We want to sell a crop-spraying drone to contractors and mid-size farms whose fields are too wet, steep or broken up for a tractor. Plan for 30,000 a year. We make machinery parts on our own lines and build our own tooling, so parts special to this product are fine if they can be made at that rate. Electronics and sensors can be bought in.

It has to carry 40 litres (40 kg) of spray and hover for 7 minutes with a full tank. Ready to fly with the tank empty, it should weigh no more than 52 kg, so that two people can lift it. It must take the battery our dealers already charge: 14 cells, 52.22 V, 30 Ah, 12.1 kg, in a case 288 x 140 x 173 mm with runners and spring catches at its two narrow ends and its plug on one long side. The pilot swaps it without tools. Keep the flying width within 3.5 m, blades included, because people take off from farm tracks. Between fields one person should fold it by hand, without tools, to fit 2 m by 1.2 m of trailer bed. If anything that folds isn't locked, it must refuse to take off.

A full tank should be sprayed out in 5 minutes or less. Growers change products all day, so the pilot must be able to set droplets anywhere from 50 to 500 microns in flight, and see how many litres are left. It works outdoors from 0 to 45 °C, gets soaked in chemicals and is hosed down every evening. People will land it badly: it should survive coming down on one side at twice its loaded weight.

# The design

**What 40 litres does to the aircraft**

The target of 52 kg plus 40 kg of liquid gives 92 kg at take-off. My parts estimate comes out higher, at 61 kg empty, so I size everything for 101 kg: 991 N, or about 250 N a corner. For manoeuvres I take 460 N a corner. A landing on one side at twice the weight puts 1,982 N on two feet.

**Eight rotors inside 3.5 metres**

Eight 1,375 mm rotors side by side in a ring need a 1.8 m radius to clear each other, which makes the machine at least 4.7 m wide. Four single rotors fit, but each must lift twice as much. That takes √2 times the speed, about 2,550 rpm instead of 1,800, and my flutter estimate for these blades is 2,500.

So four arms carry two rotors each, one above and one below, turning opposite ways. The blade planes are 250 mm apart. Front and rear heads stand 1,406 mm apart, so the discs don't overlap. The width is 3.08 m.

Hover takes about 13 kW. Per rotor that is 1,625 W at 188 rad/s, or at most 8.6 N m, against a motor rated at 15 N m and 19 at peak. The drive is direct. I buy stator and magnet ring, and make the cast base, the bell and a hollow shaft on two 6805 bearings.

**Blades that fold and must not flutter**

Each blade swings on a 10 mm bolt between PTFE washers, and disc springs pinch it so that it stays where it is put. It is solid glass-filled nylon, 12 mm thick near the root for torsional stiffness. That is too thick for one good shot, so a spar of the same nylon forms the middle third and the skin, about 3.8 mm a side, is moulded round it.

**A frame with a hole in the middle**

Tank and battery belong near the centre of lift. One large casting would have to reach round them. Instead, two die-cast tubs hold the arms and electronics, and two extruded 25.4 x 50.8 x 2 mm beams join them, leaving the middle open. The beams also carry the cables from tail to nose.

At 460 N a corner the rear pair, the worse one, gives 920 N x 0.535 m / 2 = 246 N m a beam at the bolt row farther from the frame's wall. Through the 12 mm sleeve holes the section is about 2,640 mm³, so the stress is 93 MPa, a third of 6061-T6's yield of about 275. Fatigue at the holes' edges isn't in that sum and has to be worked out before release.

**Arms that fold past each other**

The arms are carbon tubes, 50 mm outside and 46 inside. At the root socket's mouth they see 460 N x 0.648 m = 298 N m, or 86 MPa. The carbon's layup isn't specified yet, so its strength there and at the rivet holes must be settled with the tube's maker. Aluminium tube of this size yields at about 275 MPa, but weighs 2.0 kg for the four against 1.15.

The rear heads sit about 90 mm higher than the front ones. The front arms fold first, by 115 degrees alongside the body, and the rear arms fold over them. Moulded clips hold them there.

One long hinge pin would be in the cables' way as the arm folds. Two short 12 mm pins leave 24 mm between their tips, and the largest loom is 19 mm. The lift moment, 460 N x 0.752 m = 346 N m, becomes 5.2 kN on each of two bushes 67 mm apart. That is 61 MPa on a 12 x 7 mm bore, against about 140 allowed for a steel-backed PTFE bush in slow movement.

**A latch that shows whether it is shut**

A screwed collar could lock the joint, but nothing shows whether it is tight. I use an eccentric lever that comes to rest 17 degrees past dead centre, with disc springs that keep 800 N in its link. Acting 70 mm from the pins, that closes the joint with 56 N m.

The rear rotors' thrust leans 6.5 degrees from the hinge axis and tries to fold the arm with 460 N x 0.752 m x sin 6.5° = 39 N m. On the front arms the thrust presses the joint shut. A spring catch snaps over the lever. The proximity sensor looks at the lever, not the arm, so an arm that is swung out but unlatched reads as open.

**Getting liquid past a spinning rotor**

Pressure nozzles tie droplet size to flow. Spinning discs, driven to 15,000 rpm, let speed set the droplets while the pumps set the flow. They hang under the rear heads, on a fixed tube that passes through the lower motor's hollow shaft: 19 mm outside in a 21 mm bore. Hose and leads run inside it.

Two pumps drive their impellers by magnets through a closed wall, so there is no shaft seal to wear. Their union nuts have opposite threads at the two ends and draw the pump onto its gasket without turning it.

The tank is HDPE and rests on three load cells, which give the litres left. Two keeper screws stop it lifting out but leave 2 mm of play, so they don't disturb the weighing.

**Legs**

Each side is one bent 25.4 x 1.5 mm aluminium tube, so leg and skid have no joint at the ground. On one skid each foot takes 991 N, 113 mm from the far side of the bend: 112 N m on 636 mm³ is 176 MPa, against about 275 at yield. That leaves out the bend's thinner, flattened wall, sideways bending and the bolt holes.

**Making 30,000 a year**

Frames, hinges, motor mounts and motor bases are die-cast A380 with only the working faces machined. Covers are ASA, arm clips and stalk shells glass-filled nylon, and pump parts glass-filled polypropylene, all moulded. These shapes draw off their tools, with the partings along sloping edges where they must step. Load cell brackets and blade clamps are stamped. The tank is rotationally moulded for an even wall under its seats.

Radars, cameras, load cells, speed controllers, valves and the flow meter are bought.

**Wiring, assembly and service**

Each arm loom is made and tested whole, pulled through, and sealed with split grommets. Every rotor has its own AWG10 pair and screened command cable. The rear arms also carry a 10 mm hose.

Frames and beams are bolted first, then landing gear, arms, boards, motors, looms, propellers, stalks and covers. The tank goes in last with its pumps and meter already fitted, so it also comes out as one unit once the keeper screws, hoses and plugs are off. The battery drops into guides and latches.

**Check against the brief**

- 30,000 a year: to be tested. The processes suit the volume, but line rates are unproven. The hollow carbon blades that the weight calls for, 16 x 30,000 = 480,000 a year, still need a process that keeps up.
- 40 litres: to be tested by filling the first tanks.
- 52 kg empty: missed. The estimate is 61 kg with wiring. Thick blades and cast frames are my trade for parts that can be made at this rate. Hollow carbon blades, thinner castings and smaller motors must save the 9 kg, and whatever blade locks, larger rotors and longer arms add, in shares to be worked out and at a higher price.
- 7 minutes' full hover: missed. 52.22 V x 30 Ah / 13 kW is 7.2 minutes to a flat battery, with no reserve. A fifth must stay in the cells, which leaves 5.8. At 92 kg that becomes 5.8 x (101/92)^1.5 = 6.7, so the rotors must also grow, by at least 5% since power falls as diameter rises, on arms about 70 mm longer to keep the discs apart, at some cost in folded size.
- Given battery, changed without tools: met for the 288 mm case, which drops between guide rails 293 mm apart and is held by sprung latches. The brief doesn't size its runners, catches and plug, so guides and socket must be checked against a real battery before tooling.
- 3.5 m flying width: met as drawn, 3.08 m. The larger rotors bring it to about 3.3 m, to be checked once they are sized.
- Fold by hand into 2 x 1.2 m: met as drawn, about 1.7 x 1.0 m. The lower rear blades must stand out 50 degrees from their arms to clear the others, and they set the width. With 70 mm more on front and rear arms the 1.0 m becomes at most 1.14, so the fold must be checked again.
- No take-off unless locked: missed in part. Each arm latch has a sensor, and that interlock is to be tested. The blades have neither lock nor sensor; they rely on spinning to straighten them. Each needs a lock, checked by a sensor before take-off; reading it on a rotor has to be worked out and adds weight.
- Empty in 5 minutes, 50 to 500 microns: to be tested, at 4 litres a minute from each pump. For water, the usual formula gives about 80 microns from a plain 68 mm disc at 15,000 rpm. Unless the fixed teeth break the drops down to 50, the discs need a faster motor or a larger diameter.
- Litres left: to be tested. The load cells weigh the tank, but their accuracy in flight is unproven.
- 0 to 45 °C, chemicals and hosing: to be tested. Boards are coated, the tail and nose covers gasketed and the frames' floors drained.
- Hard landing on one side: to be tested. The plain tube stays below yield; its bend and holes, the sockets and the screws have to be worked out first, and whatever falls short strengthened.


Two margins worry me. Thrust of 460 N a corner needs about 2,440 rpm, close to both the flutter estimate and the motor's no-load 48 x 52.22 = 2,507 rpm. It is a load for the structure, not promised lift. So the speed controllers must be set to cap the rotors at 2,000 rpm, a fifth below the flutter estimate, and blade tests must confirm that speed before the first flight, also with the nylon damp and at 45 °C, when it is softer. It lifts only (2,000/1,800)² = 1.23 times the loaded weight, too little to steer in gusts, so the carbon blades must also be stiffer in torsion to let the cap rise. And the latch has only 17 N m left at 460 N a corner for gusts and yaw on the rear arms. Its springs must be strengthened to suit those loads and the longer arms, once worked out, and its pins and cam pad checked for the higher force; the lever will then close harder.

None of the changes still to be made is in the model that follows yet. Blade locks, stiffer blades, blade tests, latch springs and the strength still to be worked out in beams, arm tubes and legs hold up its release, as do your weight and hover targets.

design.py (build123d, millimetres) builds the pieces and their assembly, and ends with product, the parts list, where each made piece names the folder of its shop programs. Its other words: bodies: what moves as one, the first standing still; joins: how the copies of a body hold; joints: a tree, each at 0 in the pose drawn; stops: copies that meet at the end of a range; followers: pushed along until they touch; order: each copy with the way it comes from, and how far; show: about six seconds of the product at work; limbs: a latch, tab or flap that bends as part of its piece; carries: the load of its use; yearly: how many are made in a year; spec: the ratings, loads, sizes and flows of such a product; drives: what moves each axis; tools: tool points with their payload; balances: it walks, flies, swims or balances; harnesses: wires and cables with their ends, holds and runs, cut to length. Part 1 of 5:

FILE: design.py
"""A 40 litre crop-spraying drone with four folding arms and eight coaxial rotors. x is its right, y is forward."""

from math import acos, cos, degrees, hypot, radians, sin, sqrt, tan
from types import SimpleNamespace

from build123d import *


DRAFT, CORE_DRAFT = 1, 0.6
SHUT_OFF = 3  # lean of an edge along which a mould's halves shut on each other
WALL, FILLET, RIB_FILLET = 2.5, 1.5, 1
PITCH = {3: 0.5, 4: 0.7, 5: 0.8, 6: 1.0, 8: 1.25}  # ISO 261 coarse
CLEAR = {3: 3.4, 4: 4.5, 5: 5.5, 6: 6.6}  # ISO 273 medium
SIDES = (1, -1)

# The two ends of the airframe. origin: where the right arm leaves it; lean: of the fold's pin about the arm; twist: of the rotors about it
REAR = SimpleNamespace(way=-1, origin=(180, -282, 620), heading=-32, droop=2, length=792, lean=10.5, twist=4,
                       floor=565, rim=674, inner=-215, outer=-345, half=112, leg_y=-256, seal=19,
                       ears=[(70, -354), (203, -222)], pillar_x=66, board=(190, 100), board_y=-280,
                       posts=[(88, 43), (88, -43)], ports=[(110, -240, 16), (112, -300, 16)])
FRONT = SimpleNamespace(way=1, origin=(195, 358, 519), heading=29, droop=1.5, length=715, lean=8.5, twist=-9,
                        floor=462, rim=570, inner=292, outer=470, half=118, leg_y=330, seal=14,
                        ears=[(100, 478), (210, 300)], pillar_x=60, board=(200, 140), board_y=378,
                        posts=[(93, 63), (93, 0), (93, -63)], ports=[(120, 420, 16)])
ARMS = [(FRONT, 1), (FRONT, -1), (REAR, -1), (REAR, 1)]
ARM_NAMES = ["Front right", "Front left", "Rear left", "Rear right"]
ROTOR_ANGLES = [125, 121, 38, 38, 19, 18, 7, 11]  # from each arm: upper, lower
ROTOR_HANDS = [1, -1, -1, 1, 1, -1, -1, 1]  # 1 turns anticlockwise, seen from above
FOLD = 115

# Frames and side beams
END_WALL, BAY_WALL, SLANT_WALL, END_HALF = 6, 4, 4, 46
RIM_W, RIM_T, RIM_BACK, PILLAR_D, PILLAR_IN = 6, 6.5, 17, 9, 6
SEAM, SEAM_FREE, SEAM_W = 2, 3, 7  # the covers' foam gaskets: squeezed, free, wide
HORN_L, HORN_H, HORN_W, HORN_SLOT, HORN_FLOOR, DUCT_D, DUCT_BORE = 62, 73, 36, 25.6, 3, 19, 15
HORN_SEAT, FLANK_END, SLOT_END, END_MILL = 16.5, 15, 1.5, 15.875  # milled flanks, from the beam's middle; their ends and the slot's, from the wall
EDGE_BREAK = 0.3  # of a horn's milled edges
GUSSET_X, GUSSET_L, GUSSET_T = 13.5, 48, 5.5
POST_D, POST_H, BOARD_T, BOARD_CORNER = 8, 7, 2.4, 4
BEAM_X, BEAM_Y, BEAM_Z, BEAM_SLOPE = 170, 38.5, 586.5, 13
BEAM_SPAN, BEAM_W, BEAM_H, BEAM_WALL = 487, 25.4, 50.8, 2
HORN_ROWS, HORN_SLEEVE, HORN_HOLE = (22, 49), 12, 6.4  # the beams' bolts, from the frames' walls; their pressed sleeves
BOLT_ROW, SPACER_D = 17, 7
GUIDE_Y, GUIDE_W, GUIDE_T, GUIDE_TOP, GUIDE_FOOT = -126, 44, 3.5, 686, 442
GUIDE_RAIL, GUIDE_SHELF, GUIDE_FLARE, GUIDE_MOUTH, CATCH_Z, CATCH_DEEP = 11, 36, 6, 20, 656, 2
CELL_X, CELL_Y, CELL_Z, CELL_D, CELL_H, FRONT_CELL_Y = 170, -22, 646, 25, 14, 264
PLATEN_D, CELL_STUD, CELL_STUD_L, CELL_PORT, SHELF_W = 36, 8, 7, 8, 30
SADDLE_Y, SADDLE_T, SADDLE_W, SADDLE_R, SADDLE_REACH, SADDLE_DROP = -30, 4.76, 44, 5, 26, 72
KEEPER_Y, KEEPER_UP, KEEPER_L, KEEPER_HOLE, KEEPER_PLAY = 110, 15, 45, 11, 2  # the screws that keep the tank in

# Fold hinge and latch, from the frame's wall along the arm
PIN_X, PIN_Y, STOP_X = 40, 18, 55
BRACKET_HALF, BRACKET_FLOOR, LUG_IN, LUG_OUT = 38, 6, 31, 37.9
GAP_BACK, GAP_FOOT, EAR_FACE, EAR_MILLED = -31, 17.8, 29.9, 70  # milled faces of the hinge
HINGE_BORE, EAR_R, EAR_BACK, ROOT_SIDE, FOLD_STOP = 12, 13, 2, 31.8, 23  # the root's ears round the pins, its flank beside them, and where the fold's stop starts from the pin
BRACKET_SCREWS = [(y * 22, z * 19) for y in SIDES for z in SIDES]
WINDOW_D, SENSOR_X, SENSOR_SEAT, SENSOR_D, SENSOR_L, SENSOR_GAP = 30, 124, -35, 8, 16, 1
SENSOR_LEAD_D, SENSOR_LEAD_Z = 2.6, 12
ROOT_HALF, ROOT_GAP, ROOT_FLANGE, ROOT_WEB, ROOT_END = 30, 22, 82, 6, 144
TUBE_D, TUBE_BORE, SOCKET_D, SOCKET_BORE = 50, 46, 58, 50.2
RIVET_D, RIVET_SEAT, ROOT_RIVET_X, MOUNT_RIVET_X = 4.8, 28.7, 112, -100
LINK_X, LINK_Y, LINK_L, CROSS_PIN_D, CROSS_PIN_L, LINK_SLOT, FORK_SLOT = 45, -52, 70, 9.9, 26, 10, 5.4
CAM_R, CAM_THROW, CAM_PAST, LINK_SEAT, SPRING_SEAT, NUT_SEAT = 12, 3.2, 1, 3.5, 14.287, 9.525
LINK_SPRING_D, LINK_SPRING_FREE, LINK_SPRING_L, JAM_NUT_L = 12, 6.2, 5.4, 12  # disc springs: 800 N as fitted, 950 N over dead centre
PAD_T, PAD_LIP, PAD_SCREWS = 2.5, 1, [(-40, z * 9) for z in SIDES]
LEVER_X = ROOT_FLANGE + PAD_T + CAM_R + CAM_THROW
LEVER_SLOT, LEVER_WEB, LEVER_FOOT, LEVER_BUSH_L = 12.6, 9.5, 39.5, 6
LEVER_OUTLINE = [(0, -11), (34, -3), (52, 4.7), (86, 4.7), (95, 0), (97, 3.5), (87, 9), (LEVER_FOOT + 3.5, LEVER_WEB), (LEVER_FOOT + 2, SENSOR_SEAT - LINK_Y),
                 (LEVER_FOOT - 2, SENSOR_SEAT - LINK_Y), (LEVER_FOOT - 2.5, LEVER_WEB), (0, LEVER_WEB)]
BARB_Y, BARB_L, BARB_W, BARB_H = -53, 6, 5, 1.8
SAFETY_T, SAFETY_W, SAFETY_R, SAFETY_Z, SAFETY_OPEN = 0.46, 14, 2, 13.2, 10  # the lever's safety catch
SAFETY_KNEE, SAFETY_TAB, SAFETY_FLARE = -59, 8, 30
LEVER_OPEN, LEVER_SWING, LINK_OPEN, LINK_SWING = 105, 115, 40, 50
HINGE_PIN_D, HINGE_PIN_L, EAR_INNER, CLIP_GROOVE = HINGE_BORE - 0.02, 26, 15, 8
HOLDER_Y, HOLDER_W, HOLDER_T, HOLDER_DEEP, HOLDER_BOLTS = -78, 22, 3, 20, 13
CLIP_BORE, CLIP_MOUTH, CLIP_W, CLIP_T, CLIP_BASE, CLIP_SEAT, CLIP_OPEN = 54, 40, 30, 4.5, 14, 5, 8
CLIP_CENTRE, CLIP_FOOT = 33, 36  # of its ring and of the folded tube, which the jaws press toward the fold's stop

# Rotor head, about the point where the arm meets the rotors' axis
MOUNT_X, MOUNT_Y, MOUNT_Z, MOUNT_PLATE, MOUNT_END, MOUNT_SOCKET = 60, 42, 52, 6.5, 4, 130
MOTOR_SCREWS = [(x * 51, y * 34) for x in SIDES for y in SIDES]
LEAD_X, LEAD_Y, LEAD_D = 33, 22, 22
SPIGOT_D, SPIGOT_H, REGISTER_D, REGISTER_H, BASE_STOCK = 41.95, 1.5, 42, 1.7, 0.4  # the motors' pilots
ESC_SCREWS = [(x * 36, z * 48.7) for x in SIDES for z in SIDES]
ESC_FLANGE, ESC_T, ESC_PLUG_X = 4, 17, 28
ESC_SEAL, ESC_SEAL_FREE = 0.8, 1
GUARD_ROWS = [(60, 108, 104, 22), (68, 103, 96, 29), (77, 90, 77, 30), (86, 68, 46, 20)]  # along, wide, high, corner
GUARD_SCREW_Y = 22
SLEEVE_FROM, SLEEVE_TO, SLEEVE_W, SLEEVE_H = 62, 192, 66, 72

# Motor, from its seat on the mount
MOTOR_D, BASE_D, BASE_T, HUB_D, HUB_TOP = 112, 108, 4, 46, 46
STATOR_D, STATOR_H, STATOR_Z, STATOR_SLOTS, POLES = 100, 33, 12, 24, 28
YOKE_BORE, YOKE_Z, MAGNET_BORE = 107, 9, 101.2
SHAFT_D, SHAFT_BORE, SHAFT_SEAT, SHAFT_END, COLLAR_D, COLLAR_H = 25, 21, 25.05, 0.5, 28.4, 2
BEARING_D, BEARING_SEAT, BEARING_W, BEARING_SPLIT, BEARING_Z = 37, 36.985, 7, 28.8, (4, 39)  # 6805 in an M7 seat
GROOVE_D, GROOVE_W, CIRCLIP_T = 23.9, 1.3, 1.2  # DIN 471
BELL_Z, BELL_TOP, BELL_T, BELL_VENTS, BELL_STOCK = 50, 56, 3.5, 8, 0.4
HUB_SCREWS = [(x * 14, y * 14) for x in SIDES for y in SIDES]

# Propeller
ROTOR_R, PIVOT_R, EYE_R, EYE_T, WASHER_T = 687.5, 45, 19, 12, 1
JAW_TOP, JAW_R, BOSS_D, CLAMP_T, CLAMP_BORE = 66, 16, 49, 3.04, 25
BOLT_D, BOLT_HEAD, BOLT_HEAD_H, BOLT_SHANK, BOLT_THREAD, BOLT_THREAD_L = 9.95, 15, 3, 27, 6, 11
PINCH_FREE, PINCH_L, PINCH_WASHER = 4.05, 3.15, 1.6  # disc springs that pinch a blade with 550 N
HUB_BORE, HUB_STOCK, BLADE_SWING = 28.5, 1, 105
BLADE_Z = JAW_TOP + WASHER_T + EYE_T / 2
CLAMP_Z = JAW_TOP + 2 * WASHER_T + EYE_T
BOLT_Z = CLAMP_Z + CLAMP_T + PINCH_L - BOLT_SHANK
BLADE_ROWS = [(54, 16, 32, 11, 0), (84, 17.5, 35, 12, 0), (108, 21, 46, 12, 5), (140, 28, 68, 11.5, 11), (185, 33, 88, 10.5, 14),
              (245, 36, 98, 10, 14), (320, 35, 96, 9, 12.5), (400, 32, 88, 7.8, 11), (490, 27, 76, 6.2, 9.5),
              (580, 21, 62, 4.6, 8), (645, 16, 50, 3.2, 7), (ROTOR_R, 9, 37, 2.2, 6.5)]  # radius, leading edge, chord, thickness, pitch
EDGE_T, CAMBER = 1, 0.045  # blunt edges
SPAR_ROWS, SPAR_SHARES, SPAR_DEPTH, SPAR_EYE, SPAR_HUB = BLADE_ROWS[:-2], (0.05, 0.25, 0.45, 0.7), 0.37, 32, 15  # a solid blade takes two shots
PIP_SIZE, PIPS = (6, 3), [(3, 0.18), (5, 0.55), (6, 0.18), (7, 0.55), (8, 0.18)]  # the spar stands on them in the second mould: after a row, at a share of the chord
TONGUE_W, TONGUE_T = 6, 2  # the spar is gated on a tongue, which comes out through the skin behind the eye
GATE_FLAT = 0.6  # behind the eye, where both gates are trimmed

# Landing gear
LEG_D, LEG_WALL, LEG_BEND, LEG_LEAN, LEG_RAKE, LEG_X = 25.4, 1.5, 80, 8.5, 20, 150
FOOT_D, FOOT_BORE, FOOT_L, FOOT_Y = 35, 24.7, 50, (-310, 347)
LEG_SOCKET_D, LEG_SOCKET_L, LEG_BORE, LEG_FLANGE_T, LEG_TOP, LEG_BOLT_Z = 34, 55, 25.5, 6.5, 6, -36
LEG_SCREWS = [(x * 23, y * 9) for x in SIDES for y in SIDES]
LEG_TILT = degrees(acos(cos(radians(LEG_LEAN)) * cos(radians(LEG_RAKE))))
BAR_D, BAR_WALL, BAR_Z, BAR_END, BAR_BOLT = 19.05, 1.5, 255, 18, 32
TEE_D, TEE_L, TEE_SOCKET_D, TEE_REACH, TEE_GAP = 32, 50, 25.4, 44, 0.6
LEG_BOLT_SEAT, BAR_BOLT_SEAT = 16.55, 13
TEE_ANGLE = 90 - degrees(acos(sin(radians(LEG_LEAN)) * cos(radians(LEG_RAKE))))
POD_D, POD_L, POD_DROP, POD_SWING, POD_SCREW, POD_BOLT, POD_BRACKET_R = 104, 150, 70, 30, 24, 14, 44

# Tank: three rounded bodies, each a list of facets (a point on it, its normal), mirrored about x = 0
TANK_PART, TANK_WALL, TANK_DRAFT, SUMP_BACK = 10, 3, 1.5, -28
TANK_HEAD = (25, [((0, 10, 755), (0, 0, 1)), ((0, 120, 752), (0, 1, 8)), ((208, 10, 0), (1, 0, 0)), ((0, -60, 0), (0, -1, 0)),
                  ((205, 172, 0), (7, 4, 0)), ((0, 345, 0), (0, 1, 0)), ((0, 10, 633), (0, 0, -1))])
TANK_WAIST = (30, [((0, 10, 720), (0, 0, 1)), ((151, 10, 0), (1, 0, 0)), ((0, -56, 0), (0, -1, 0)), ((0, 280, 0), (0, 1, 0)),
                   ((145, 245, 0), (1, 1, 0)), ((0, 10, 470), (0, 0, -1)), ((0, -56, 515), (0, -1, -1))])
TANK_SUMP = (36, [((0, 10, 600), (0, 0, 1)), ((145, 10, 0), (1, 0, 0)), ((0, SUMP_BACK, 0), (0, -1, 0)), ((0, 274, 0), (0, 1, 0)),
                  ((139, 232, 0), (1, 1, 0)), ((0, 10, 308), (0, 0, -1)), ((0, 135, 308), (0, 1, -1))])
NOTCH_Y, GROOVE_Y, GROOVE_HALF, SEAT_R, TANK_ROUND, TANK_BLEND = -2.5, 244.5, 20.5, 4, 6, 2
KEEPER_SLOT, KEEPER_FLOOR, KEEPER_FROM = 22, 135, 85
STEP_Y, STEP_X, STEP_TOP = 75, 137, 440
NECK_X, NECK_D, NECK_BORE, NECK_Z, NECK_TOP = -66, 89, 76, 786, 812
NECK_LUG_R, NECK_LUG_ARC, NECK_LUG_OUT, NECK_LUG_UP, CAP_LUG_W, CAP_WALL = 10, 18, 3.9, 7.6, 16, 3  # a quarter turn in place of a thread
CAP_D, CAP_H, CAP_RIBS, CAP_SPIGOT, GASKET_T, GASKET_FREE = 104, 30, 16, 79, 2, 2.5
FOAM_T, FOAM_FREE, CAP_STOP, VENT_D = 4, 6, 21, 3
PORT_D, PORT_BORE, PORT_PITCH, PORT_REACH = 42, 34, 2, 40
PORT_CORE, PORT_THREAD, RELIEF_W, DRAIN_DEPTH, DRAIN_RELIEF = 39.8, 14, 4, 12, 10.8  # M42 x 2
DRAIN_GASKET_D, DRAIN_GASKET_BORE = 39, 33
UNION_D, UNION_L, UNION_RIBS = 48, 24, 12
UNION_THREAD = (UNION_L - RELIEF_W) / 2  # M42 x 2 at the outlet's end, M42 x 2 LH at the pump's
UNION_SPIGOT, RUN_OUT = 16, 1.5 * PORT_PITCH  # the outlet's pump ports are threaded a pitch past the nut, which runs on until the gasket is tight
PUMP_Z, PUMP_D, PUMP_BORE, PUMP_BACK, PUMP_PART, PUMP_MOUTH = 248, 60, 53, 18, 30, 43
GLAND_DEPTH, GLAND_W, GLAND_LEAD, GLAND_ANGLE = 5, 2.8, 1.8, 15  # the O-ring's seat and its lead-in, ISO 3601-2
IMPELLER_D, IMPELLER_VANES, SPINDLE_D, SPINDLE_L, SPINDLE_BOSS = 46, 6, 4, 24, 6
BUSH_D, BUSH_L, BUSH_FLOAT, THRUST_T = 9, 12, 0.3, 1
PUMP_SCREWS = [(x * 24, y * 24) for x in SIDES for y in SIDES]
BUSH_Z = PUMP_MOUTH - SPINDLE_BOSS - THRUST_T - 0.05 - BUSH_L
THRUST_Z = BUSH_Z - BUSH_FLOAT - THRUST_T, PUMP_MOUTH - SPINDLE_BOSS - THRUST_T
NOZZLE_L, NOZZLE_D, NOZZLE_UP, PUMP_WALL_T, PUMP_MOTOR_L = 44, 19, 42, 3, 62
FITTING_D, FITTING_PITCH, FITTING_H, HOSE_D = 13.16, 1.337, 24, 10  # G1/4
METER_Z, METER_PORT_X, METER_DEPTH, METER_IN, METER_OUT = 428, 24, 32, 44, 38
INSERT_D, INSERT_L = 12, 8
METER_SCREWS = [(x * 42, z * 34) for x in SIDES for z in SIDES]

# Spray stalk, in the head's coordinates
STALK_ROWS = [(-143, 0, 30), (-163, 0, 30), (-184, -1, 33), (-204, -7, 41), (-226, -20, 52), (-248, -36, 61),
              (-270, -54, 67), (-292, -72, 70), (-314, -86, 69), (-338, -92, 66), (-365, -92, 62)]  # z, x, diameter
SUPPORT_D, SUPPORT_BORE, SUPPORT_THREAD, SUPPORT_END, SUPPORT_NECK, SUPPORT_STUB, PEG_D, PEG_Z = 19, 15, 18, -178, 17.6, 11.5, 5, -168
SUPPORT_COLLAR, SUPPORT_PILOT = 25, 17.97
STALK_SCREWS, STALK_BOSS = [(-14.5, -158), (14.5, -158), (-124.5, -350), (-59.5, -350)], 7
ATOMIZER_X, ATOMIZER_Z, CUP_D, CUP_H, DUCT_X, SKIRT_D, DISC_D = -92, -372, 48, 32, 18, 84, 68
CUP_GROOVE = STALK_ROWS[-1][0] - ATOMIZER_Z - 0.15, STALK_ROWS[-1][0] - ATOMIZER_Z + WALL + 0.4
TEETH, VANES, DISC_DROP, ATOMIZER_SCREW = 24, 12, 10, 9.5

# Covers, battery and sensors
TAIL_Y, TAIL_HALF, TAIL_TOP, TAIL_FOOT, TAIL_DRAFT = -374, 124, 688, 552, 2
TAIL_SEAM = [(240, -329), (112, -348)]  # the gasket's rear edge; behind it the cover's skirt begins
TAIL_STEP, TAIL_CLIP = -343.5, TAIL_HALF - 14  # the skirt's upright edges, and where its clipped corners begin
ANTENNA_X, ANTENNA_Y, ANTENNA_Z, ANTENNA_D, ANTENNA_H = 153, -254, 700, 36, 27
NOSE_H, NOSE_DRAFT, RADAR_Y, RADAR_D, RADAR_TOP = 36, 25, 405, 100, 745
NOSE_PLAN = [(228, 286), (228, 320), (179, 408), (122, 489)]
RADAR_SCREWS = [(x * 20, y * 20) for x in SIDES for y in SIDES]
FACE_ROWS = [(0, 218, 88, 16), (18, 211, 82, 21), (36, 199, 71, 23), (52, 182, 56, 22)]
FACE_Z, FACE_SCREWS, LAMP_X, LAMP_D = 511, [(14, -12), (-14, -12)], 66, 24
STEREO_BASE, STEREO_UP, STEREO_L, STEREO_Y, CAMERA_Y, CAMERA_DROP, UNIT_SCREW = 68, 8, 96, 380, 436, 34, 18
MODULES = {"Avionics module": (24, 48, 26), "Radio module": (-16, 24, 16), "Spray module": (-48, 32, 18)}  # y on the board, length, height
MODULE_W, MODULE_SCREW = 60, 25
BATTERY_W, BATTERY_L, BATTERY_Y, BATTERY_Z, BATTERY_TOP = 288, 140, -135, 495, 668
SOCKET_Y, SOCKET_W, SOCKET_L, SOCKET_HEAD, PLINTH, PLINTH_TOP = -244, 70, 22, (92, 34), (76, 18), 680
CONTACT_SLOT, CONTACT_SLOTS = (26, 1.8), [(x * 19, y * 2.8) for x in SIDES for y in SIDES]
CONTACT_T, CONTACT_H, CONTACTS, PLUG_GAP = 1.6, 14, [5.5 * k for k in range(-6, 7)], 1.5  # six blades a pole, and the bus between them


# Where things sit

def arm_axis(end, side):
    x, y, z = end.origin
    return Pos(side * x, y, z) * Rot(Z=90 - side * (90 - end.heading)) * Rot(Y=end.droop)


def leg_place(end, side, z):
    """On a leg's axis at height z, with Z up the leg."""
    up = Vector(-side * sin(radians(LEG_LEAN)), -end.way * tan(radians(LEG_RAKE)), cos(radians(LEG_LEAN))).normalized()
    top = Vector(side * (LEG_X + (REAR.floor - end.floor) * tan(radians(LEG_LEAN))), end.leg_y, end.floor)
    return top + up * ((z - end.floor) / up.Z), up


def facing(origin, up, toward):
    """A place with Z along up, and X as nearly along toward as can be."""
    up, toward = Vector(up).normalized(), Vector(toward)
    return Plane(origin, toward - up * toward.dot(up), up).location


def beam_z(y):
    return BEAM_Z - (y - BEAM_Y) * tan(radians(BEAM_SLOPE))


def mirrored(points):
    return points + [(-p[0], *p[1:]) for p in reversed(points)]


def cover_screws(end):
    return mirrored([*end.ears, (end.pillar_x, end.inner + end.way * PILLAR_IN)])


def spot(place, x=0, y=0, z=0):
    return list((place * Pos(x, y, z)).position)


def way(place, x=0, y=0, z=0):
    return list((Vector(*spot(place, x, y, z)) - place.position).normalized())


def on_x(x):
    return Plane.YZ.offset(x).location


def on_y(y):
    """Sketches lie in x and z, and grow toward -y."""
    return Plane.XZ.offset(-y).location


def on_z(z):
    return Pos(0, 0, z)


FLIP = Rot(X=180)
BOTH = (Location(), FLIP)
SENSOR = Pos(SENSOR_X, 0) * on_y(SENSOR_SEAT)
SENSOR_FACE = Pos(SENSOR_X, 0) * on_y(LINK_Y + LEVER_WEB + SENSOR_GAP)
CAM_PAD = on_x(ROOT_FLANGE)
HINGES = [arm_axis(end, side) * Rot(X=side * end.lean + 180 * (side == end.way)) for end, side in ARMS]
HEADS = [arm_axis(end, side) * Pos(end.length, 0, 0) * Rot(X=side * end.twist) for end, side in ARMS]
FOLDED = [hinge * Pos(PIN_X, PIN_Y) * Rot(Z=FOLD) * Pos(-PIN_X, -PIN_Y) for hinge in HINGES]
CLIPS = [facing(spot(arm, (HOLDER_Y - arm.position.Y) / way(arm, x=1)[1]), (side, 0, 0), way(arm, x=1)) * Rot(Z=90) * on_z(-CLIP_FOOT) for arm, (_, side) in zip(FOLDED, ARMS)]
HOLDERS = [Pos(0, HOLDER_Y) * Rot(Z=90 - 90 * side) * on_y(HOLDER_BOLTS) for side in SIDES]
MOTORS = [head * turn * on_z(MOUNT_Z) for head in HEADS for turn in BOTH]
ROTORS = [motor * Rot(Z=angle * SIDES[k % 2]) for k, (motor, angle) in enumerate(zip(MOTORS, ROTOR_ANGLES))]
PIVOTS = [rotor * Rot(Z=half) * Pos(PIVOT_R, 0, 0) for rotor in ROTORS for half in (0, 180)]
BLADES = [pivot * on_z(BLADE_Z) * BOTH[k // 2 % 2] for k, pivot in enumerate(PIVOTS)]
CONTROLLERS = [head * turn * on_y(-MOUNT_Y - ESC_SEAL) for head in HEADS for turn in BOTH]
ATOMIZERS = [head * Pos(ATOMIZER_X, 0, ATOMIZER_Z) for head in HEADS[2:]]
VALVE_INLET = Pos(22, 0, CUP_H + 48) * Rot(Y=38)
VALVE_SOCKET = Pos(13, -15.5, CUP_H + 20)
BEAMS = [Pos(side * BEAM_X, BEAM_Y, BEAM_Z) * Rot(X=-BEAM_SLOPE) for side in SIDES]
OUTWARD = [Rot(Y=90), Rot(Y=-90)]
LEGS = [(end, side) for side in SIDES for end in (REAR, FRONT)]
LEG_SOCKETS = [facing(*leg_place(end, side, end.floor), (0, 0, 1)) for end, side in LEGS]
LEG_SEAT = Rot(Y=LEG_TILT)
LEG_BOLT = on_z(LEG_BOLT_Z) * on_y(0)
TEES = [facing(*leg_place(end, side, BAR_Z), (-side, 0, 0)) for end, side in LEGS]
TEE_BAR = Rot(Y=90 - TEE_ANGLE)
BAR_L = 2 * (TEES[0].position.X - BAR_END)
BARS = [facing((0, tee.position.Y, BAR_Z), way(tee, y=1), (1, 0, 0)) for tee in TEES[:2]]
SKID_X = leg_place(REAR, 1, FOOT_D / 2)[0].X
HOOPS = [Pos(side * SKID_X, 0, FOOT_D / 2) * Rot(Y=-side * LEG_LEAN) for side in SIDES]
POD = Pos(BARS[0].position) * Rot(X=-POD_SWING) * on_z(-POD_DROP)
POD_BRACKETS = [facing(spot(POD, side * POD_L / 2), (side, 0, 0), way(POD, z=1)) for side in SIDES]
POD_BOLTS = [bracket * Pos(POD_DROP, 0, POD_BOLT) * on_y(0) for bracket in POD_BRACKETS]
GUIDES = [facing((side * (BEAM_X - BEAM_W / 2), GUIDE_Y, 0), (-side, 0, 0), (0, -side, 0)) for side in SIDES]
SADDLES = [Pos(side * (BEAM_X + BEAM_W / 2), SADDLE_Y, CELL_Z) * Rot(Z=90 + 90 * side) for side in SIDES]
CELLS = [Pos(CELL_X, CELL_Y, CELL_Z), Pos(-CELL_X, CELL_Y, CELL_Z), Pos(0, FRONT_CELL_Y, FRONT.rim) * Rot(Z=180)]
CELL_PORTS = [Pos(side * BEAM_X, CELL_Y, beam_z(CELL_Y) + BEAM_H / 2 / cos(radians(BEAM_SLOPE))) * Rot(X=-BEAM_SLOPE) for side in SIDES]
CELL_PORTS += [Pos(0, FRONT.inner, FRONT.rim) * Rot(X=90 + FRONT.droop) * Pos(0, -27)]
KEEPERS = [Pos(side * BEAM_X, KEEPER_Y, beam_z(KEEPER_Y) + KEEPER_UP) * out * on_z(BEAM_W / 2) for side, out in zip(SIDES, OUTWARD)]
CAP = Pos(NECK_X, TANK_PART, NECK_TOP + FOAM_T + CAP_WALL - CAP_H)
OUTLET = Pos(0, TANK_PART, PUMP_Z)
PORTS = [OUTLET * turn * on_z(PORT_REACH) for turn in (*OUTWARD, Location(), Rot(X=90))]  # two pumps, tank, drain
PUMPS = [facing(spot(port, z=GASKET_T), way(port, z=1), (0, -cos(radians(NOZZLE_UP)), sin(radians(NOZZLE_UP)))) for port in PORTS[:2]]
NOZZLE = Pos(NOZZLE_L, 0, PUMP_PART) * Rot(Y=90)
METER = Pos(0, 0, METER_Z) * on_y(SUMP_BACK)
FACE = facing((0, FRONT.outer - (FRONT.rim - FACE_Z) * tan(radians(FRONT.droop)), FACE_Z), (0, 1, -tan(radians(FRONT.droop))), (-1, 0, 0))
STEREOS = [FACE * Pos(0, STEREO_UP), Pos(0, STEREO_Y, FRONT.floor) * FLIP]
CAMERA = Pos(0, CAMERA_Y, FRONT.floor) * Rot(Y=180)
LAMPS = [FACE * Pos(-side * LAMP_X, 0, FACE_ROWS[-1][0]) for side in SIDES]
RADAR = Pos(0, RADAR_Y, FRONT.rim + NOSE_H)
ANTENNAS = [Pos(side * ANTENNA_X, ANTENNA_Y, ANTENNA_Z) for side in SIDES]
GUARD_WELLS = [Pos(x * GUARD_SCREW_Y, 0, MOUNT_X) for x in SIDES], 45  # places, depth
TAIL_WELLS = [Pos(*at, REAR.rim) for at in cover_screws(REAR)], 20
NOSE_WELLS = [Pos(*at, FRONT.rim) for at in cover_screws(FRONT)], NOSE_H + 2
FACE_WELLS = [Pos(at) for at in FACE_SCREWS], 60
POWER_BOARD, NOSE_BOARD = (Pos(0, end.board_y, end.floor + WALL + POST_H) for end in (REAR, FRONT))
BATTERY_SOCKET = POWER_BOARD * Pos(0, SOCKET_Y - REAR.board_y, BOARD_T)
SOCKET_WALL = Pos(0, REAR.inner, REAR.rim) * Rot(X=-90 - REAR.droop) * Pos(0, 34)
SOCKET_MOUNTS = [SOCKET_WALL * Pos(side * 22, 0) for side in SIDES]
SOCKET_TAPS = [BATTERY_SOCKET.inverse() * mount * on_z(-BAY_WALL) for mount in SOCKET_MOUNTS]


# Sketches and features

def outline(points, radius=0):
    area = sum(a[0] * b[1] - a[1] * b[0] for a, b in zip(points, points[1:] + points[:1]))
    with BuildSketch() as sketch:
        Polygon(*(points if area > 0 else points[::-1]), align=None)
        if radius:
            fillet(sketch.vertices(), radius)
    return sketch.sketch


def oblong(wide, high, radius=0, at=(0, 0)):
    return outline([(at[0] + x * wide / 2, at[1] + y * high / 2) for x, y in ((1, 1), (-1, 1), (-1, -1), (1, -1))], radius)


def disc(diameter, at=(0, 0)):
    with BuildSketch() as sketch:
        with Locations(at):
            Circle(diameter / 2)
    return sketch.sketch


def hexagon(flats):
    with BuildSketch() as sketch:
        RegularPolygon(flats / 2, 6, major_radius=False)
    return sketch.sketch


def shaft_flat(diameter):
    with BuildSketch() as sketch:
        Circle(diameter / 2)
        add(oblong(1, diameter, 0, (diameter / 2, 0)), mode=Mode.SUBTRACT)
    return sketch.sketch


def lozenge(middle_r, end_r, reach, ends=SIDES):
    """A large circle joined by tangents to smaller ones along x."""
    c = (middle_r - end_r) / reach
    s = sqrt(1 - c * c)
    with BuildSketch() as sketch:
        Circle(middle_r)
        for k in ends:
            add(disc(2 * end_r, (k * reach, 0)))
            add(outline([(k * middle_r * c, middle_r * s), (k * (reach + end_r * c), end_r * s),
                         (k * (reach + end_r * c), -end_r * s), (k * middle_r * c, -middle_r * s)]))
    return sketch.sketch


def prism(sketch, place, height, draft=0, edge=0):
    """The sketch extruded from a place, narrowing by the draft; edge rounds its far end."""
    with BuildPart() as solid:
        extrude(sketch, abs(height), dir=(0, 0, 1), taper=draft)
        if edge:
            fillet(solid.edges().group_by(Axis.Z)[-1], edge)
        if height < 0:
            mirror(about=Plane.XY, mode=Mode.REPLACE)
    return place * solid.part


def pad(*sizes, **more):
    add(prism(*sizes, **more))


def pocket(*sizes, **more):
    add(prism(*sizes, **more), mode=Mode.SUBTRACT)


def turned(profile, place=Location()):
    """A profile of (radius, z) revolved about a place's Z."""
    with BuildPart() as solid:
        revolve(Plane.XZ * outline(profile), Axis.Z)
    return place * solid.part


def ring(outside, bore, start, stop, place=Location()):
    return turned([(bore / 2, start), (outside / 2, start), (outside / 2, stop), (bore / 2, stop)], place)


def pin(diameter, place, length, draft=CORE_DRAFT):
    """A core pin: its tip has the diameter, and it widens along its length."""
    return turned([(0, 0), (diameter / 2, 0), (diameter / 2 + abs(length) * tan(radians(draft)), length), (0, length)], place)


def cut(*solids):
    for solid in solids:
        add(solid, mode=Mode.SUBTRACT)


def level(part, z):
    """The flat faces of a part at this height."""
    return part.faces().filter_by(Plane.XY).filter_by_position(Axis.Z, z - 0.01, z + 0.01)


def dome(rows, edge, wall=0):
    """A smooth loft along Z through rows of (z, wide, high, corner); with a wall, the room inside it."""
    sections = []
    for k, (z, wide, high, corner) in enumerate(rows):
        a, b = rows[max(k - 1, 0)], rows[min(k + 1, len(rows) - 1)]
        back = wall * (k == len(rows) - 1)
        slopes = [(a[i] - b[i]) / 2 / (b[0] - a[0]) for i in (1, 2)]
        wide, high = (size - 2 * wall * hypot(1, slope) + 2 * back * slope for size, slope in zip((wide, high), slopes))
        sections.append(on_z(z - back) * oblong(wide, high, corner - wall))
    with BuildPart() as solid:
        loft(sections)
        fillet(solid.edges().group_by(Axis.Z)[-1], edge - wall)
    return solid.part


def hole(place, d, depth, **more):
    """A drilled hole that starts at a place and runs down its Z."""
    return dict(at=spot(place), along=way(place, z=-1), d=d, depth=depth, **more)


def tapped(place, size, depth):
    return hole(place, round(size - PITCH[size], 1), depth + 2 * PITCH[size], tap=size, tap_depth=depth)


def drill(holes):
    tools = []
    for h in holes:
        r, depth = h.get("ream", h["d"]) / 2, h["depth"]
        profile = [(r, depth), (0, depth + 0.6 * r), (0, 0)]
        profile += [(h["tap"] / 2, 0), (h["tap"] / 2, h["tap_depth"]), (r, h["tap_depth"])] if "tap" in h else [(r, 0)]
        tools.append(turned(profile, Plane(tuple(h["at"]), z_dir=tuple(h["along"])).location))
    add(tools, mode=Mode.SUBTRACT)


# Airframe

def frame_plan(end, moves=(0,) * 5):
    """A frame's outline at its rim, with its walls moved outward: toward the bay, at the side, under the arm, the slant, the end."""
    heading = radians(end.heading)
    reach = (end.rim - end.origin[2]) * tan(radians(end.droop))
    x, y = end.origin[0] + reach * cos(heading), end.origin[1] + reach * sin(heading)
    dx, dy = END_HALF * abs(sin(heading)), -end.way * END_HALF * cos(heading)
    corners = [Vector(p) for p in ((0, end.inner), (BEAM_X + HORN_W / 2 + 6, end.inner), (x + dx, y + dy), (x - dx, y - dy), (end.half, end.outer), (0, end.outer))]
    normals = [Vector((b - a).Y, (a - b).X).normalized() * end.way for a, b in zip(corners, corners[1:])]
    points = []
    for corner, m, n, a, b in zip(corners[1:], normals, normals[1:], moves, moves[1:]):
        turn = m.X * n.Y - m.Y * n.X
        points.append((corner.X + (a * n.Y - b * m.Y) / turn, corner.Y + (b * m.X - a * n.X) / turn))
    return mirrored(points)


def horn(end, side):
    with BuildPart() as block:
        pad(oblong(HORN_W, HORN_L + 20, 3, (side * BEAM_X, end.inner - end.way * HORN_L / 2)), on_z(end.rim), -HORN_H, DRAFT)
        mouth = Plane(Pos(0, end.inner - end.way * HORN_L, end.rim) * Rot(X=end.way * (90 + SHUT_OFF)))
        split(bisect_by=mouth, keep=Keep.BOTTOM)
        fillet(block.faces().filter_by(mouth).edges().sort_by(SortBy.LENGTH)[-2:], 3)
    return block.part


def horn_gusset(end, x):
    """Under a horn's cheek: it takes the beam's bending into the floor."""
    top, toe = end.rim - HORN_H, end.inner - end.way * GUSSET_L
    with BuildPart() as gusset:
        pad(oblong(GUSSET_T, GUSSET_L + 8, 0, (x, toe + end.way * (GUSSET_L / 2 + 4))), on_z(top), end.floor + 1 - top, DRAFT)
        split(bisect_by=Plane((x, toe, top - 1), z_dir=(0, end.way * (top - end.floor), GUSSET_L)))
    return gusset.part


def cover_plan(end):
    """A cover's outline at the height of its frame's rim."""
    if end is FRONT:
        return outline(mirrored(NOSE_PLAN), 26)
    lean = (REAR.rim - TAIL_FOOT) * tan(radians(TAIL_DRAFT))
    return outline(mirrored([(216, REAR.inner + RIM_W), (216, -246), (TAIL_HALF + 12, TAIL_Y + lean)]), 18)


def inset(sketch, amount):
    with BuildSketch() as smaller:
        add(sketch)
        if amount:
            offset(amount=-amount)
    return smaller.sketch


def seam_plan(end):
    """What a cover's gasket encloses."""
    with BuildSketch() as plan:
        add(cover_plan(end))
        if end is REAR:
            add(outline(mirrored([(TAIL_SEAM[0][0], 0), *TAIL_SEAM])), mode=Mode.INTERSECT)
    return plan.sketch


def frame_form(end):
    """The outside of a frame: a tub with two horns that take the side beams. Its broad rim carries the arms' moments across."""
    with BuildSketch() as rim:
        add(seam_plan(end))
        if end is REAR:
            add(outline(mirrored([(end.half + 47, end.outer + RIM_BACK), (end.half + 18, end.outer - RIM_BACK)]), 10))
        else:
            add(oblong(SHELF_W, 2 * SHELF_W, 12, (0, FRONT_CELL_Y + SHELF_W / 2 + 1)))  # shelf of the third load cell
    with BuildPart() as form:
        pad(outline(frame_plan(end), 12), on_z(end.rim), end.floor - end.rim, end.droop, edge=4)
        pad(rim.sketch, on_z(end.rim), -RIM_T, 3)
        for side in SIDES:
            add(horn(end, side))
            add([horn_gusset(end, side * BEAM_X + cheek * GUSSET_X) for cheek in SIDES])
    return form.part


def horn_slot(end, side, corner=END_MILL / 2):
    """It ends before the wall, which stays whole."""
    return oblong(HORN_SLOT, 2 * HORN_L, corner, (side * BEAM_X, end.inner - end.way * (HORN_L + SLOT_END)))


def leg_screws(end):
    return [socket * LEG_SEAT * Pos(at) for socket, leg in zip(LEG_SOCKETS, LEGS) if leg[0] is end for at in LEG_SCREWS]


def frame_casting(end):
    form = frame_form(end)
    with BuildPart() as frame:
        add(form)
        pocket(outline(frame_plan(end, (-BAY_WALL, -END_WALL, -END_WALL, -SLANT_WALL, -WALL)), 9.5), on_z(end.rim), end.floor + WALL - end.rim, end.droop, edge=7)
        for side in SIDES:
            pocket(inset(horn_slot(end, side, 4), 0.3), on_z(end.rim), HORN_FLOOR - HORN_H, CORE_DRAFT)
        cut(*(pin(7.6, screw * on_z(WALL), 4, 15) for screw in leg_screws(end)))  # flat seats in the floor's fillet
        for x, y in mirrored(end.posts):
            pad(disc(POST_D + 1, (x, end.board_y + y)), on_z(end.floor + WALL), POST_H, 4)
        for at in cover_screws(end)[2:4]:
            add(pin(PILLAR_D, Pos(*at, end.rim), end.floor + WALL - end.rim) & form)
        for y in (-25, 25):
            pad(oblong(end.board[0], 3, 1.4, (0, end.board_y + y)), on_z(end.floor + WALL), 3, 5)  # floor ribs
        for x, y, z in (spot(FACE, *at, -4) for at in FACE_SCREWS * (end is FRONT)):
            pad(oblong(9, 6, 2, (x, y - 0.5)), on_z(end.floor + 1), z + 5 - end.floor, CORE_DRAFT)  # bosses of the front cover
    return frame.part


def hanger_bolts(y):
    """Two bolts above each other through each beam, on its middle plane, with Z outward."""
    return [Pos(side * BEAM_X, y, beam_z(y) + up * BOLT_ROW) * out for side, out in zip(SIDES, OUTWARD) for up in SIDES]


def horn_bolts(end):
    return [bolt for row in HORN_ROWS for bolt in hanger_bolts(end.inner - end.way * row)]


def horn_ducts(end):
    """Where the cables of each beam enter a frame, with Z inward."""
    y = end.inner - end.way * SLOT_END
    return [facing((side * BEAM_X, y, beam_z(y)), (0, end.way, 0), (1, 0, 0)) for side in SIDES]


def unit_screws():
    """Inside the front frame, where the screws of the two stereo pairs and the camera bear."""
    return [unit * Pos(x * UNIT_SCREW, 0, -WALL) * FLIP for unit in (*STEREOS, CAMERA) for x in SIDES]


def nose_holes():
    holes = [hole(place * on_z(-WALL) * FLIP, CLEAR[3], WALL + 2) for place in unit_screws()] + [hole(FACE * Pos(x * LAMP_X, 0), 16, WALL + 1) for x in SIDES]
    return holes + [tapped(FACE * Pos(at), 4, 10) for at in FACE_SCREWS] + [tapped(CELLS[2], CELL_STUD, RIM_T + 2.5), hole(CELL_PORTS[2], CELL_PORT, BAY_WALL + 1)]


def frame_holes(end):
    holes = [tapped(Pos(x, y, end.rim), 4, RIM_T + 2.5) for x, y in cover_screws(end)]
    holes += [tapped(Pos(x, end.board_y + y, end.floor + WALL + POST_H), 3, POST_H + WALL + 1) for x, y in mirrored(end.posts)]
    holes += [hole(Pos(x, y, end.floor) * FLIP, d, WALL + 1) for x, y, d in mirrored(end.ports)]
    for wall in (hinge * on_x(0) for hinge, arm in zip(HINGES, ARMS) if arm[0] is end):
        holes += [hole(wall, WINDOW_D, END_WALL + 1), *(hole(wall * Pos(at), CLEAR[6], END_WALL + 3) for at in BRACKET_SCREWS)]
    holes += [hole(bolt * on_z(HORN_SEAT), HORN_HOLE, 2 * HORN_SEAT + 3) for bolt in horn_bolts(end)] + [hole(duct * FLIP * on_z(2), DUCT_D, BAY_WALL + 6) for duct in horn_ducts(end)]
    holes += [hole(screw * FLIP, CLEAR[4], WALL + 2) for screw in leg_screws(end)]
    holes += [hole(Pos(side * 64, end.board_y + 34, end.floor) * FLIP, 4, WALL + 1) for side in SIDES]  # drains
    return holes + (nose_holes() if end is FRONT else [hole(mount, 5, BAY_WALL + 1) for mount in SOCKET_MOUNTS])


def make_rear_frame():
    with BuildPart() as frame:
        add(frame_casting(REAR))
        cut(*horn_cuts(REAR))
        drill(frame_holes(REAR))
    return frame.part


def make_front_frame():
    with BuildPart() as frame:
        add(frame_casting(FRONT))
        cut(*horn_cuts(FRONT))
        drill(frame_holes(FRONT))
    return frame.part


def horn_cuts(end):
    """What the end mill takes off each horn: the slot for the beam, and the flanks under the bolts."""
    cuts = []
    for side in SIDES:
        cuts.append(prism(horn_slot(end, side), on_z(end.rim), HORN_FLOOR - HORN_H))
        for flank in SIDES:
            at = side * BEAM_X + flank * (HORN_SEAT + END_MILL / 2), end.inner - end.way * (FLANK_END + HORN_L / 2)
            with BuildSketch() as path, Locations(at):
                SlotCenterToCenter(HORN_L, END_MILL, rotation=90)
            cuts.append(prism(path.sketch, on_z(end.rim), -HORN_H - 1))
    return cuts


def beam_holes():
    own = BEAMS[0].inverse()
    holes = [hole(own * bolt * on_z(BEAM_W / 2), 11.7, BEAM_W + 3, ream=HORN_SLEEVE) for bolt in horn_bolts(REAR) + horn_bolts(FRONT) if bolt.position.X > 0]
    holes += [hole(own * bolt * on_z(BEAM_W / 2), SPACER_D + 0.1, BEAM_W + 3) for y in (GUIDE_Y, SADDLE_Y, HOLDER_Y) for bolt in hanger_bolts(y)[:2]]
    return holes + [hole(own * KEEPERS[0], KEEPER_HOLE, BEAM_W + 3), hole(own * CELL_PORTS[0], CELL_PORT, BEAM_WALL + 1)]


def make_side_beam():
    """Its hollow is the duct of the cables between tail and nose; its ends stand upright in the horns."""
    with BuildPart() as beam:
        pad(oblong(BEAM_W, BEAM_H, BEAM_WALL + 0.5), on_y(BEAM_SPAN), 2 * BEAM_SPAN)
        pocket(oblong(BEAM_W - 2 * BEAM_WALL, BEAM_H - 2 * BEAM_WALL, 0.5), on_y(BEAM_SPAN), 2 * BEAM_SPAN)
        for end in SIDES:
            split(bisect_by=Plane(Rot(X=BEAM_SLOPE - 90 * end) * on_z(BEAM_SPAN / 2)), keep=Keep.BOTTOM)
        drill(beam_holes())
    return beam.part


def make_battery_guide():
    """A channel with a flared mouth, a shelf for the battery and a window for its catch."""
    half, slot, throat = GUIDE_W / 2, GUIDE_W / 2 - GUIDE_T, GUIDE_TOP - GUIDE_MOUTH
    lean = (GUIDE_SHELF - GUIDE_T) * tan(radians(CORE_DRAFT))
    channel = outline(mirrored([(slot, BATTERY_Z - lean), (slot, throat), (slot + 2 * GUIDE_FLARE, GUIDE_TOP + GUIDE_MOUTH)]))
    ramp = outline([(BATTERY_Z - 1, GUIDE_SHELF), (BATTERY_Z - 1, GUIDE_T), (throat, GUIDE_T), (GUIDE_TOP, GUIDE_T / 2), (GUIDE_TOP, GUIDE_SHELF)])
    with BuildPart() as track:
        pad(channel, on_z(GUIDE_SHELF), -GUIDE_SHELF, CORE_DRAFT)
        add(prism(ramp, on_x(-GUIDE_W), 2 * GUIDE_W), mode=Mode.INTERSECT)
        fillet(track.edges().filter_by_position(Axis.Z, 0, GUIDE_SHELF - 1).filter_by_position(Axis.Y, 0, GUIDE_TOP - 1), FILLET)
    with BuildPart() as guide:
        pad(outline(mirrored([(half, GUIDE_FOOT), (half, throat), (half + GUIDE_FLARE, GUIDE_TOP)]), 1.5), on_z(0), GUIDE_SHELF, DRAFT)
        cut(track.part)
        pocket(outline(mirrored([(slot, GUIDE_FOOT - 10), (slot, BATTERY_Z - 4 + lean)]), FILLET + 1), on_z(GUIDE_SHELF), GUIDE_T - GUIDE_SHELF, CORE_DRAFT, edge=FILLET)
        pocket(outline([(BATTERY_Z - lean, GUIDE_SHELF), (BATTERY_Z - (GUIDE_RAIL - GUIDE_T) * tan(radians(CORE_DRAFT)), GUIDE_RAIL), (GUIDE_TOP - 3, GUIDE_RAIL),
                        (GUIDE_TOP, GUIDE_RAIL - 3), (GUIDE_TOP, GUIDE_SHELF)]), on_x(-GUIDE_W), 2 * GUIDE_W)  # rails
        pocket(outline([(GUIDE_FOOT, GUIDE_RAIL), (BATTERY_Z - 8, GUIDE_SHELF), (GUIDE_FOOT, GUIDE_SHELF)]), on_x(-GUIDE_W), 2 * GUIDE_W)  # gussets
        pocket(oblong(22, 9, 1, (0, CATCH_Z)), on_z(GUIDE_T), -GUIDE_T, 3)
        cut(*(pin(CLEAR[5], Pos(0, beam_z(GUIDE_Y) + up * BOLT_ROW), GUIDE_T) for up in SIDES))
    return guide.part


def saddle_holes():
    """The cell takes the forward one, on either beam."""
    return [tapped(Pos(BEAM_X + BEAM_W / 2 - CELL_X, side * (CELL_Y - SADDLE_Y), 0), CELL_STUD, SADDLE_T + 2.5) for side in SIDES]


def make_load_cell_bracket():
    with BuildPart() as bracket:
        with BuildSketch(Plane.XZ) as section:
            Polygon((-SADDLE_T, 0), (-SADDLE_T, -SADDLE_DROP), (0, -SADDLE_DROP), (0, -SADDLE_T), (SADDLE_REACH, -SADDLE_T), (SADDLE_REACH, 0), align=None)
            fillet(section.vertices().sort_by_distance((0, -SADDLE_T, 0))[0], SADDLE_R)
            fillet(section.vertices().sort_by_distance((-SADDLE_T, 0, 0))[0], SADDLE_R + SADDLE_T)
        extrude(amount=SADDLE_W / 2, both=True)
        for up in SIDES:
            pocket(disc(6, (0, beam_z(SADDLE_Y) + up * BOLT_ROW - CELL_Z)), on_x(0), -SADDLE_T)
        drill(saddle_holes())
    return bracket.part


def holder_seats():
    """Where the clips of the rear and the front arm stand, in the holder's plane."""
    return [spot(HOLDERS[0].inverse() * CLIPS[k])[:2] for k in (3, 0)]


def holder_moulding():
    (x1, z1), (x2, z2) = holder_seats()
    back, middle = BEAM_X + BEAM_W / 2, beam_z(HOLDER_Y)
    plan = outline([(back, middle + 32), (x1 - 16, z1 + 15), (x1, z1 + 15), (x1, z1 - 15), (back + HOLDER_DEEP, middle + 16), (back + HOLDER_DEEP, z2 + 55),
                    (x2, z2 + 15), (x2, z2 - 15), (x2 - 16, z2 - 15), (back, z2 + 45)], 5)
    with BuildSketch() as channel:
        add(plan)
        offset(amount=-HOLDER_T)
    with BuildPart() as holder:
        pad(plan, on_z(0), HOLDER_W, CORE_DRAFT)
        pocket(channel.sketch, on_z(HOLDER_W), HOLDER_T - HOLDER_W, CORE_DRAFT, edge=FILLET)
    return holder.part


def holder_bolts():
    places = [HOLDERS[0].inverse() * bolt * on_z(BEAM_W / 2) * FLIP for bolt in hanger_bolts(HOLDER_Y)[:2]]
    return places + [Pos(*seat, HOLDER_BOLTS) * OUTWARD[0] for seat in holder_seats()]


def holder_holes():
    return [hole(place, CLEAR[5], HOLDER_T + 2) for place in holder_bolts()]


def make_arm_holder():
    """Carries the two clips that the folded arms of one side snap into."""
    with BuildPart() as holder:
        add(holder_moulding())
        for place in holder_bolts():
            pocket(disc(CLEAR[5]), place, -HOLDER_T - 2)
    return holder.part


def clip_pin():
    return pin(CLEAR[5], on_z(CLIP_SEAT + 0.2), -CLIP_SEAT - 1)

def make_arm_clip():
    """Its jaws spread 5 mm each, and keep a folded arm against 110 N when damp, 170 N when dry."""
    nose = CLIP_CENTRE + sqrt(CLIP_BORE ** 2 - CLIP_MOUTH ** 2) / 2
    ears, lead_in = (outline(mirrored([(CLIP_MOUTH / 2 + x, nose + z) for x, z in corners])) for corners in (((3, -3), (11, 5), (11, 7)), ((-7, -8), (14, 16))))
    with BuildPart() as clip:
        for plan in (disc(CLIP_BORE + 2 * CLIP_T, (0, CLIP_CENTRE)), oblong(CLIP_BASE, 2 * CLIP_SEAT), ears):
            for y in SIDES:
                pad(plan, on_y(0), y * CLIP_W / 2, CORE_DRAFT)
        for plan in (disc(CLIP_BORE, (0, CLIP_CENTRE)), outline(mirrored([(5, CLIP_SEAT), (10, CLIP_SEAT + 3.5)])), lead_in):
            for y in SIDES:
                pocket(plan, on_y(0), y * CLIP_W / 2, -CORE_DRAFT)
        split(bisect_by=Plane.XY)
        cut(clip_pin())
    return clip.part


# Fold hinge

def bracket_form():
    return prism(oblong(2 * BRACKET_HALF, 2 * BRACKET_HALF, 7), on_x(STOP_X), -STOP_X, DRAFT)


def bracket_relief(reach):
    """Room for the root as it folds; reach is how far the cut runs out past the stop and the lugs."""
    along = Vector(cos(radians(FOLD)), sin(radians(FOLD)))
    stop = Vector(PIN_X, PIN_Y) + Vector(-along.Y, along.X) * (ROOT_SIDE - PIN_Y - 0.2)  # the folded root rests here
    near, far = (tuple(stop + along * way)[:2] for way in (FOLD_STOP, reach))
    flank = near[1] - (PIN_X - near[0]) * tan(radians(SHUT_OFF))
    with BuildSketch() as relief:
        add(outline([near, far, (STOP_X + 1, far[1]), (STOP_X + 1, -26), (STOP_X, -26), (PIN_X + flank - PIN_Y, PIN_Y), (PIN_X, PIN_Y), (PIN_X, flank)]))
        add(disc(2 * (flank - PIN_Y), (PIN_X, PIN_Y)), mode=Mode.SUBTRACT)
    return prism(relief.sketch, on_z(-reach), 2 * reach)


def bracket_casting():
    with BuildPart() as bracket:
        add(bracket_form())
        for z in SIDES:
            pad(oblong(25, 8, 1, (LINK_Y + 3.5, z * (LINK_SLOT / 2 + 4))), on_x(STOP_X), -26, DRAFT)  # ears of the latch link
        pocket(outline([(STOP_X - 27, -BRACKET_HALF - 2), (STOP_X - 27, LINK_Y - 10), (LINK_X - 4, LINK_Y - 10)]), on_z(-CROSS_PIN_L), 2 * CROSS_PIN_L)
        pocket(oblong(67, 2 * LUG_IN - 0.8, 3, (0.5, 0)), on_x(STOP_X), BRACKET_FLOOR - STOP_X, CORE_DRAFT)
        cut(bracket_relief(BRACKET_HALF))
    return bracket.part


def bracket_holes():
    back = on_x(0) * FLIP
    holes = [hole(back, WINDOW_D, BRACKET_FLOOR + 1)]
    holes += [hole(back * Pos(at), CLEAR[6], BRACKET_FLOOR + 3) for at in BRACKET_SCREWS]
    holes += [hole(Pos(PIN_X, PIN_Y, LUG_OUT), FLANGED_BUSH_OD - 0.5, 2 * LUG_OUT + 6, ream=FLANGED_BUSH_OD)]
    return holes + [hole(Pos(LINK_X, LINK_Y, CROSS_PIN_L / 2), 9.8, CROSS_PIN_L + 5, ream=10)]


def make_hinge_bracket():
    with BuildPart() as bracket:
        add(bracket_casting())
        pocket(oblong(80, 2 * LUG_IN, 4.76, (GAP_BACK + 40, 0)), on_x(STOP_X), GAP_FOOT - STOP_X)  # milled gap between the lugs
        drill(bracket_holes())
    return bracket.part


def root_cores(turn):
    """What a slide cores out of one ear: the pin's hole, and a pocket behind its boss."""
    face = Pos(PIN_X, PIN_Y) * turn * on_z(ROOT_HALF + 2)
    with BuildSketch() as hollow:
        add(oblong(32, 18, 0, (22, 0)))
        add(disc(25.5), mode=Mode.SUBTRACT)
        fillet(hollow.vertices(), 2.5)
    return prism(disc(HINGE_BORE - 0.5), face, -15.5, DRAFT), prism(hollow.sketch, face, -14, 2)


def fork_plan():
    """The fork under the cam. The link stops in the bottom of its slot."""
    with BuildSketch() as fork:
        add(oblong(26, CROSS_PIN_L, 1, (LINK_Y + 3, 0)))
        with Locations((LINK_Y - 10.15, 0)):
            SlotCenterToCenter(20, FORK_SLOT, mode=Mode.SUBTRACT)
    return fork.sketch


def root_casting():
    heel = PIN_X - EAR_BACK
    reach = ROOT_FLANGE - heel + EAR_R + 2
    with BuildSketch() as ears:
        add(outline([(ROOT_FLANGE, -40), (ROOT_FLANGE, ROOT_SIDE), (heel, PIN_Y + EAR_R), (heel - 0.8 * EAR_R, PIN_Y - 0.55 * EAR_R), (STOP_X, -20), (STOP_X, -40)]))
        add(disc(2 * EAR_R, (heel, PIN_Y)))
    with BuildPart() as root:
        pad(oblong(70, 2 * ROOT_HALF + 1.8, 5, (-2.5, 0)), on_x(ROOT_FLANGE), -reach, CORE_DRAFT)
        add(prism(ears.sketch, on_z(-40), 80), mode=Mode.INTERSECT)
        pocket(oblong(80, 2 * ROOT_GAP + 1, 3, (7.5, 0)), on_x(ROOT_FLANGE - reach), reach - ROOT_WEB, CORE_DRAFT)
        for turn in BOTH:
            boss = Pos(0, PIN_Y + 2.5) * turn * on_x(ROOT_FLANGE - ROOT_WEB)
            add(prism(oblong(30, 9, 2, (0, EAR_INNER + 4.1)), boss, ROOT_WEB - reach, CORE_DRAFT) & prism(ears.sketch, on_z(-40), 80))  # the pin's socket
            cut(*root_cores(turn))
        pad(fork_plan(), on_x(ROOT_FLANGE), -9, 2)
        pad(disc(SOCKET_D), on_x(ROOT_FLANGE), ROOT_END - ROOT_FLANGE, CORE_DRAFT)
        add(pin(SAFETY_W, SENSOR, -12, DRAFT))  # the lock sensor's boss and the lever's stop
        cut(pin(SENSOR_D - 2.4, SENSOR * on_z(-8.5), 8.5, DRAFT))
        pad(oblong(5, 12, 1, (LEVER_X + LEVER_FOOT, 0)), on_y(SENSOR_SEAT + 10), 10, DRAFT)
        pocket(disc(SOCKET_BORE - 0.6), on_x(ROOT_END), ROOT_FLANGE - ROOT_END, CORE_DRAFT)
        pocket(disc(41), on_x(ROOT_FLANGE), -ROOT_WEB, 3)
    return root.part


def rivet_places(x):
    return [Pos(x, 0, 0) * turn * on_z(RIVET_SEAT) for turn in BOTH]


def rivet_holes(x):
    return [hole(place, RIVET_D + 0.1, 7) for place in rivet_places(x)]


def root_holes():
    return [hole(Pos(PIN_X, PIN_Y, EAR_FACE), HINGE_BORE - 0.2, 2 * EAR_FACE + 6, ream=HINGE_BORE), hole(SENSOR, SENSOR_D - 1, 16, tap=SENSOR_D, pitch=1, tap_depth=13),
            *rivet_holes(ROOT_RIVET_X), *(tapped(CAM_PAD * Pos(at), 3, 10) for at in PAD_SCREWS)]


def make_arm_root():
    with BuildPart() as root:
        add(root_casting())
        pocket(disc(SOCKET_BORE), on_x(ROOT_END), ROOT_FLANGE - ROOT_END)
        for z in SIDES:
            pocket(oblong(100, 4, 0, (0, z * (EAR_FACE + 2))), on_x(EAR_MILLED), -50)  # milled faces of the ears
        drill(root_holes())
    return root.part


def make_cam_pad():
    """The cam runs on it; its lips keep the shut link in the fork."""
    with BuildPart() as cam_pad:
        pad(fork_plan(), on_z(0), PAD_T, 2)
        for z in SIDES:
            pad(oblong(2.4, 9, 0, (LINK_Y - 8.2, z * 7.8)), on_z(PAD_T), PAD_LIP, 10)
        cut(*(pin(3.2, Pos(at), PAD_T, 2) for at in PAD_SCREWS))
    return cam_pad.part


def safety_window():
    """Its middle along y, and its length."""
    return BARB_Y + BARB_L / 2, BARB_L + 0.8


def make_safety_catch():
    """A leaf under the sensor's nut. It snaps over the lever's barb, and a thumb lifts it off by its flared end."""
    foot, tail, top = SENSOR_SEAT - SAFETY_T, -SAFETY_W / 2, SAFETY_Z + SAFETY_T
    tab = Pos(SAFETY_KNEE, SAFETY_Z) * Rot(Z=-SAFETY_FLARE)
    knee = SAFETY_KNEE + SAFETY_T * tan(radians(SAFETY_FLARE / 2))
    middle, long = safety_window()
    with BuildPart() as catch:
        with BuildSketch(Plane.YZ.offset(SENSOR_X)):
            with BuildLine():
                near = FilletPolyline((foot, tail), (foot, SAFETY_Z), (SAFETY_KNEE, SAFETY_Z), tuple(spot(tab, -SAFETY_TAB)), radius=[SAFETY_R, SAFETY_R + SAFETY_T])
                far = FilletPolyline((SENSOR_SEAT, tail), (SENSOR_SEAT, top), (knee, top), tuple(spot(tab, -SAFETY_TAB, SAFETY_T)), radius=[SAFETY_R + SAFETY_T, SAFETY_R])
                for end in (0, 1):
                    Line(near @ end, far @ end)
            make_face()
        extrude(amount=SAFETY_W / 2, both=True)
        fillet(catch.edges().group_by(SortBy.LENGTH)[0], 2)
        pocket(disc(SENSOR_D + 0.2), SENSOR, SAFETY_T)
        pocket(oblong(BARB_W + 1.6, long, 0.5, (SENSOR_X, middle)), on_z(SAFETY_Z), SAFETY_T)
    return catch.part


def lever_slot():
    """Between the cheeks: room for the link's head, and for a key to it."""
    floor = LEVER_WEB - 4.5
    room = prism(outline([(-20, 14), (17.6, 14), (18, floor), (46, floor), (58, floor - 1), (59, -60), (-21, -60)]), on_z(-CROSS_PIN_L), 2 * CROSS_PIN_L)
    return room & prism(oblong(160, LEVER_SLOT), on_y(14), 74, -CORE_DRAFT)
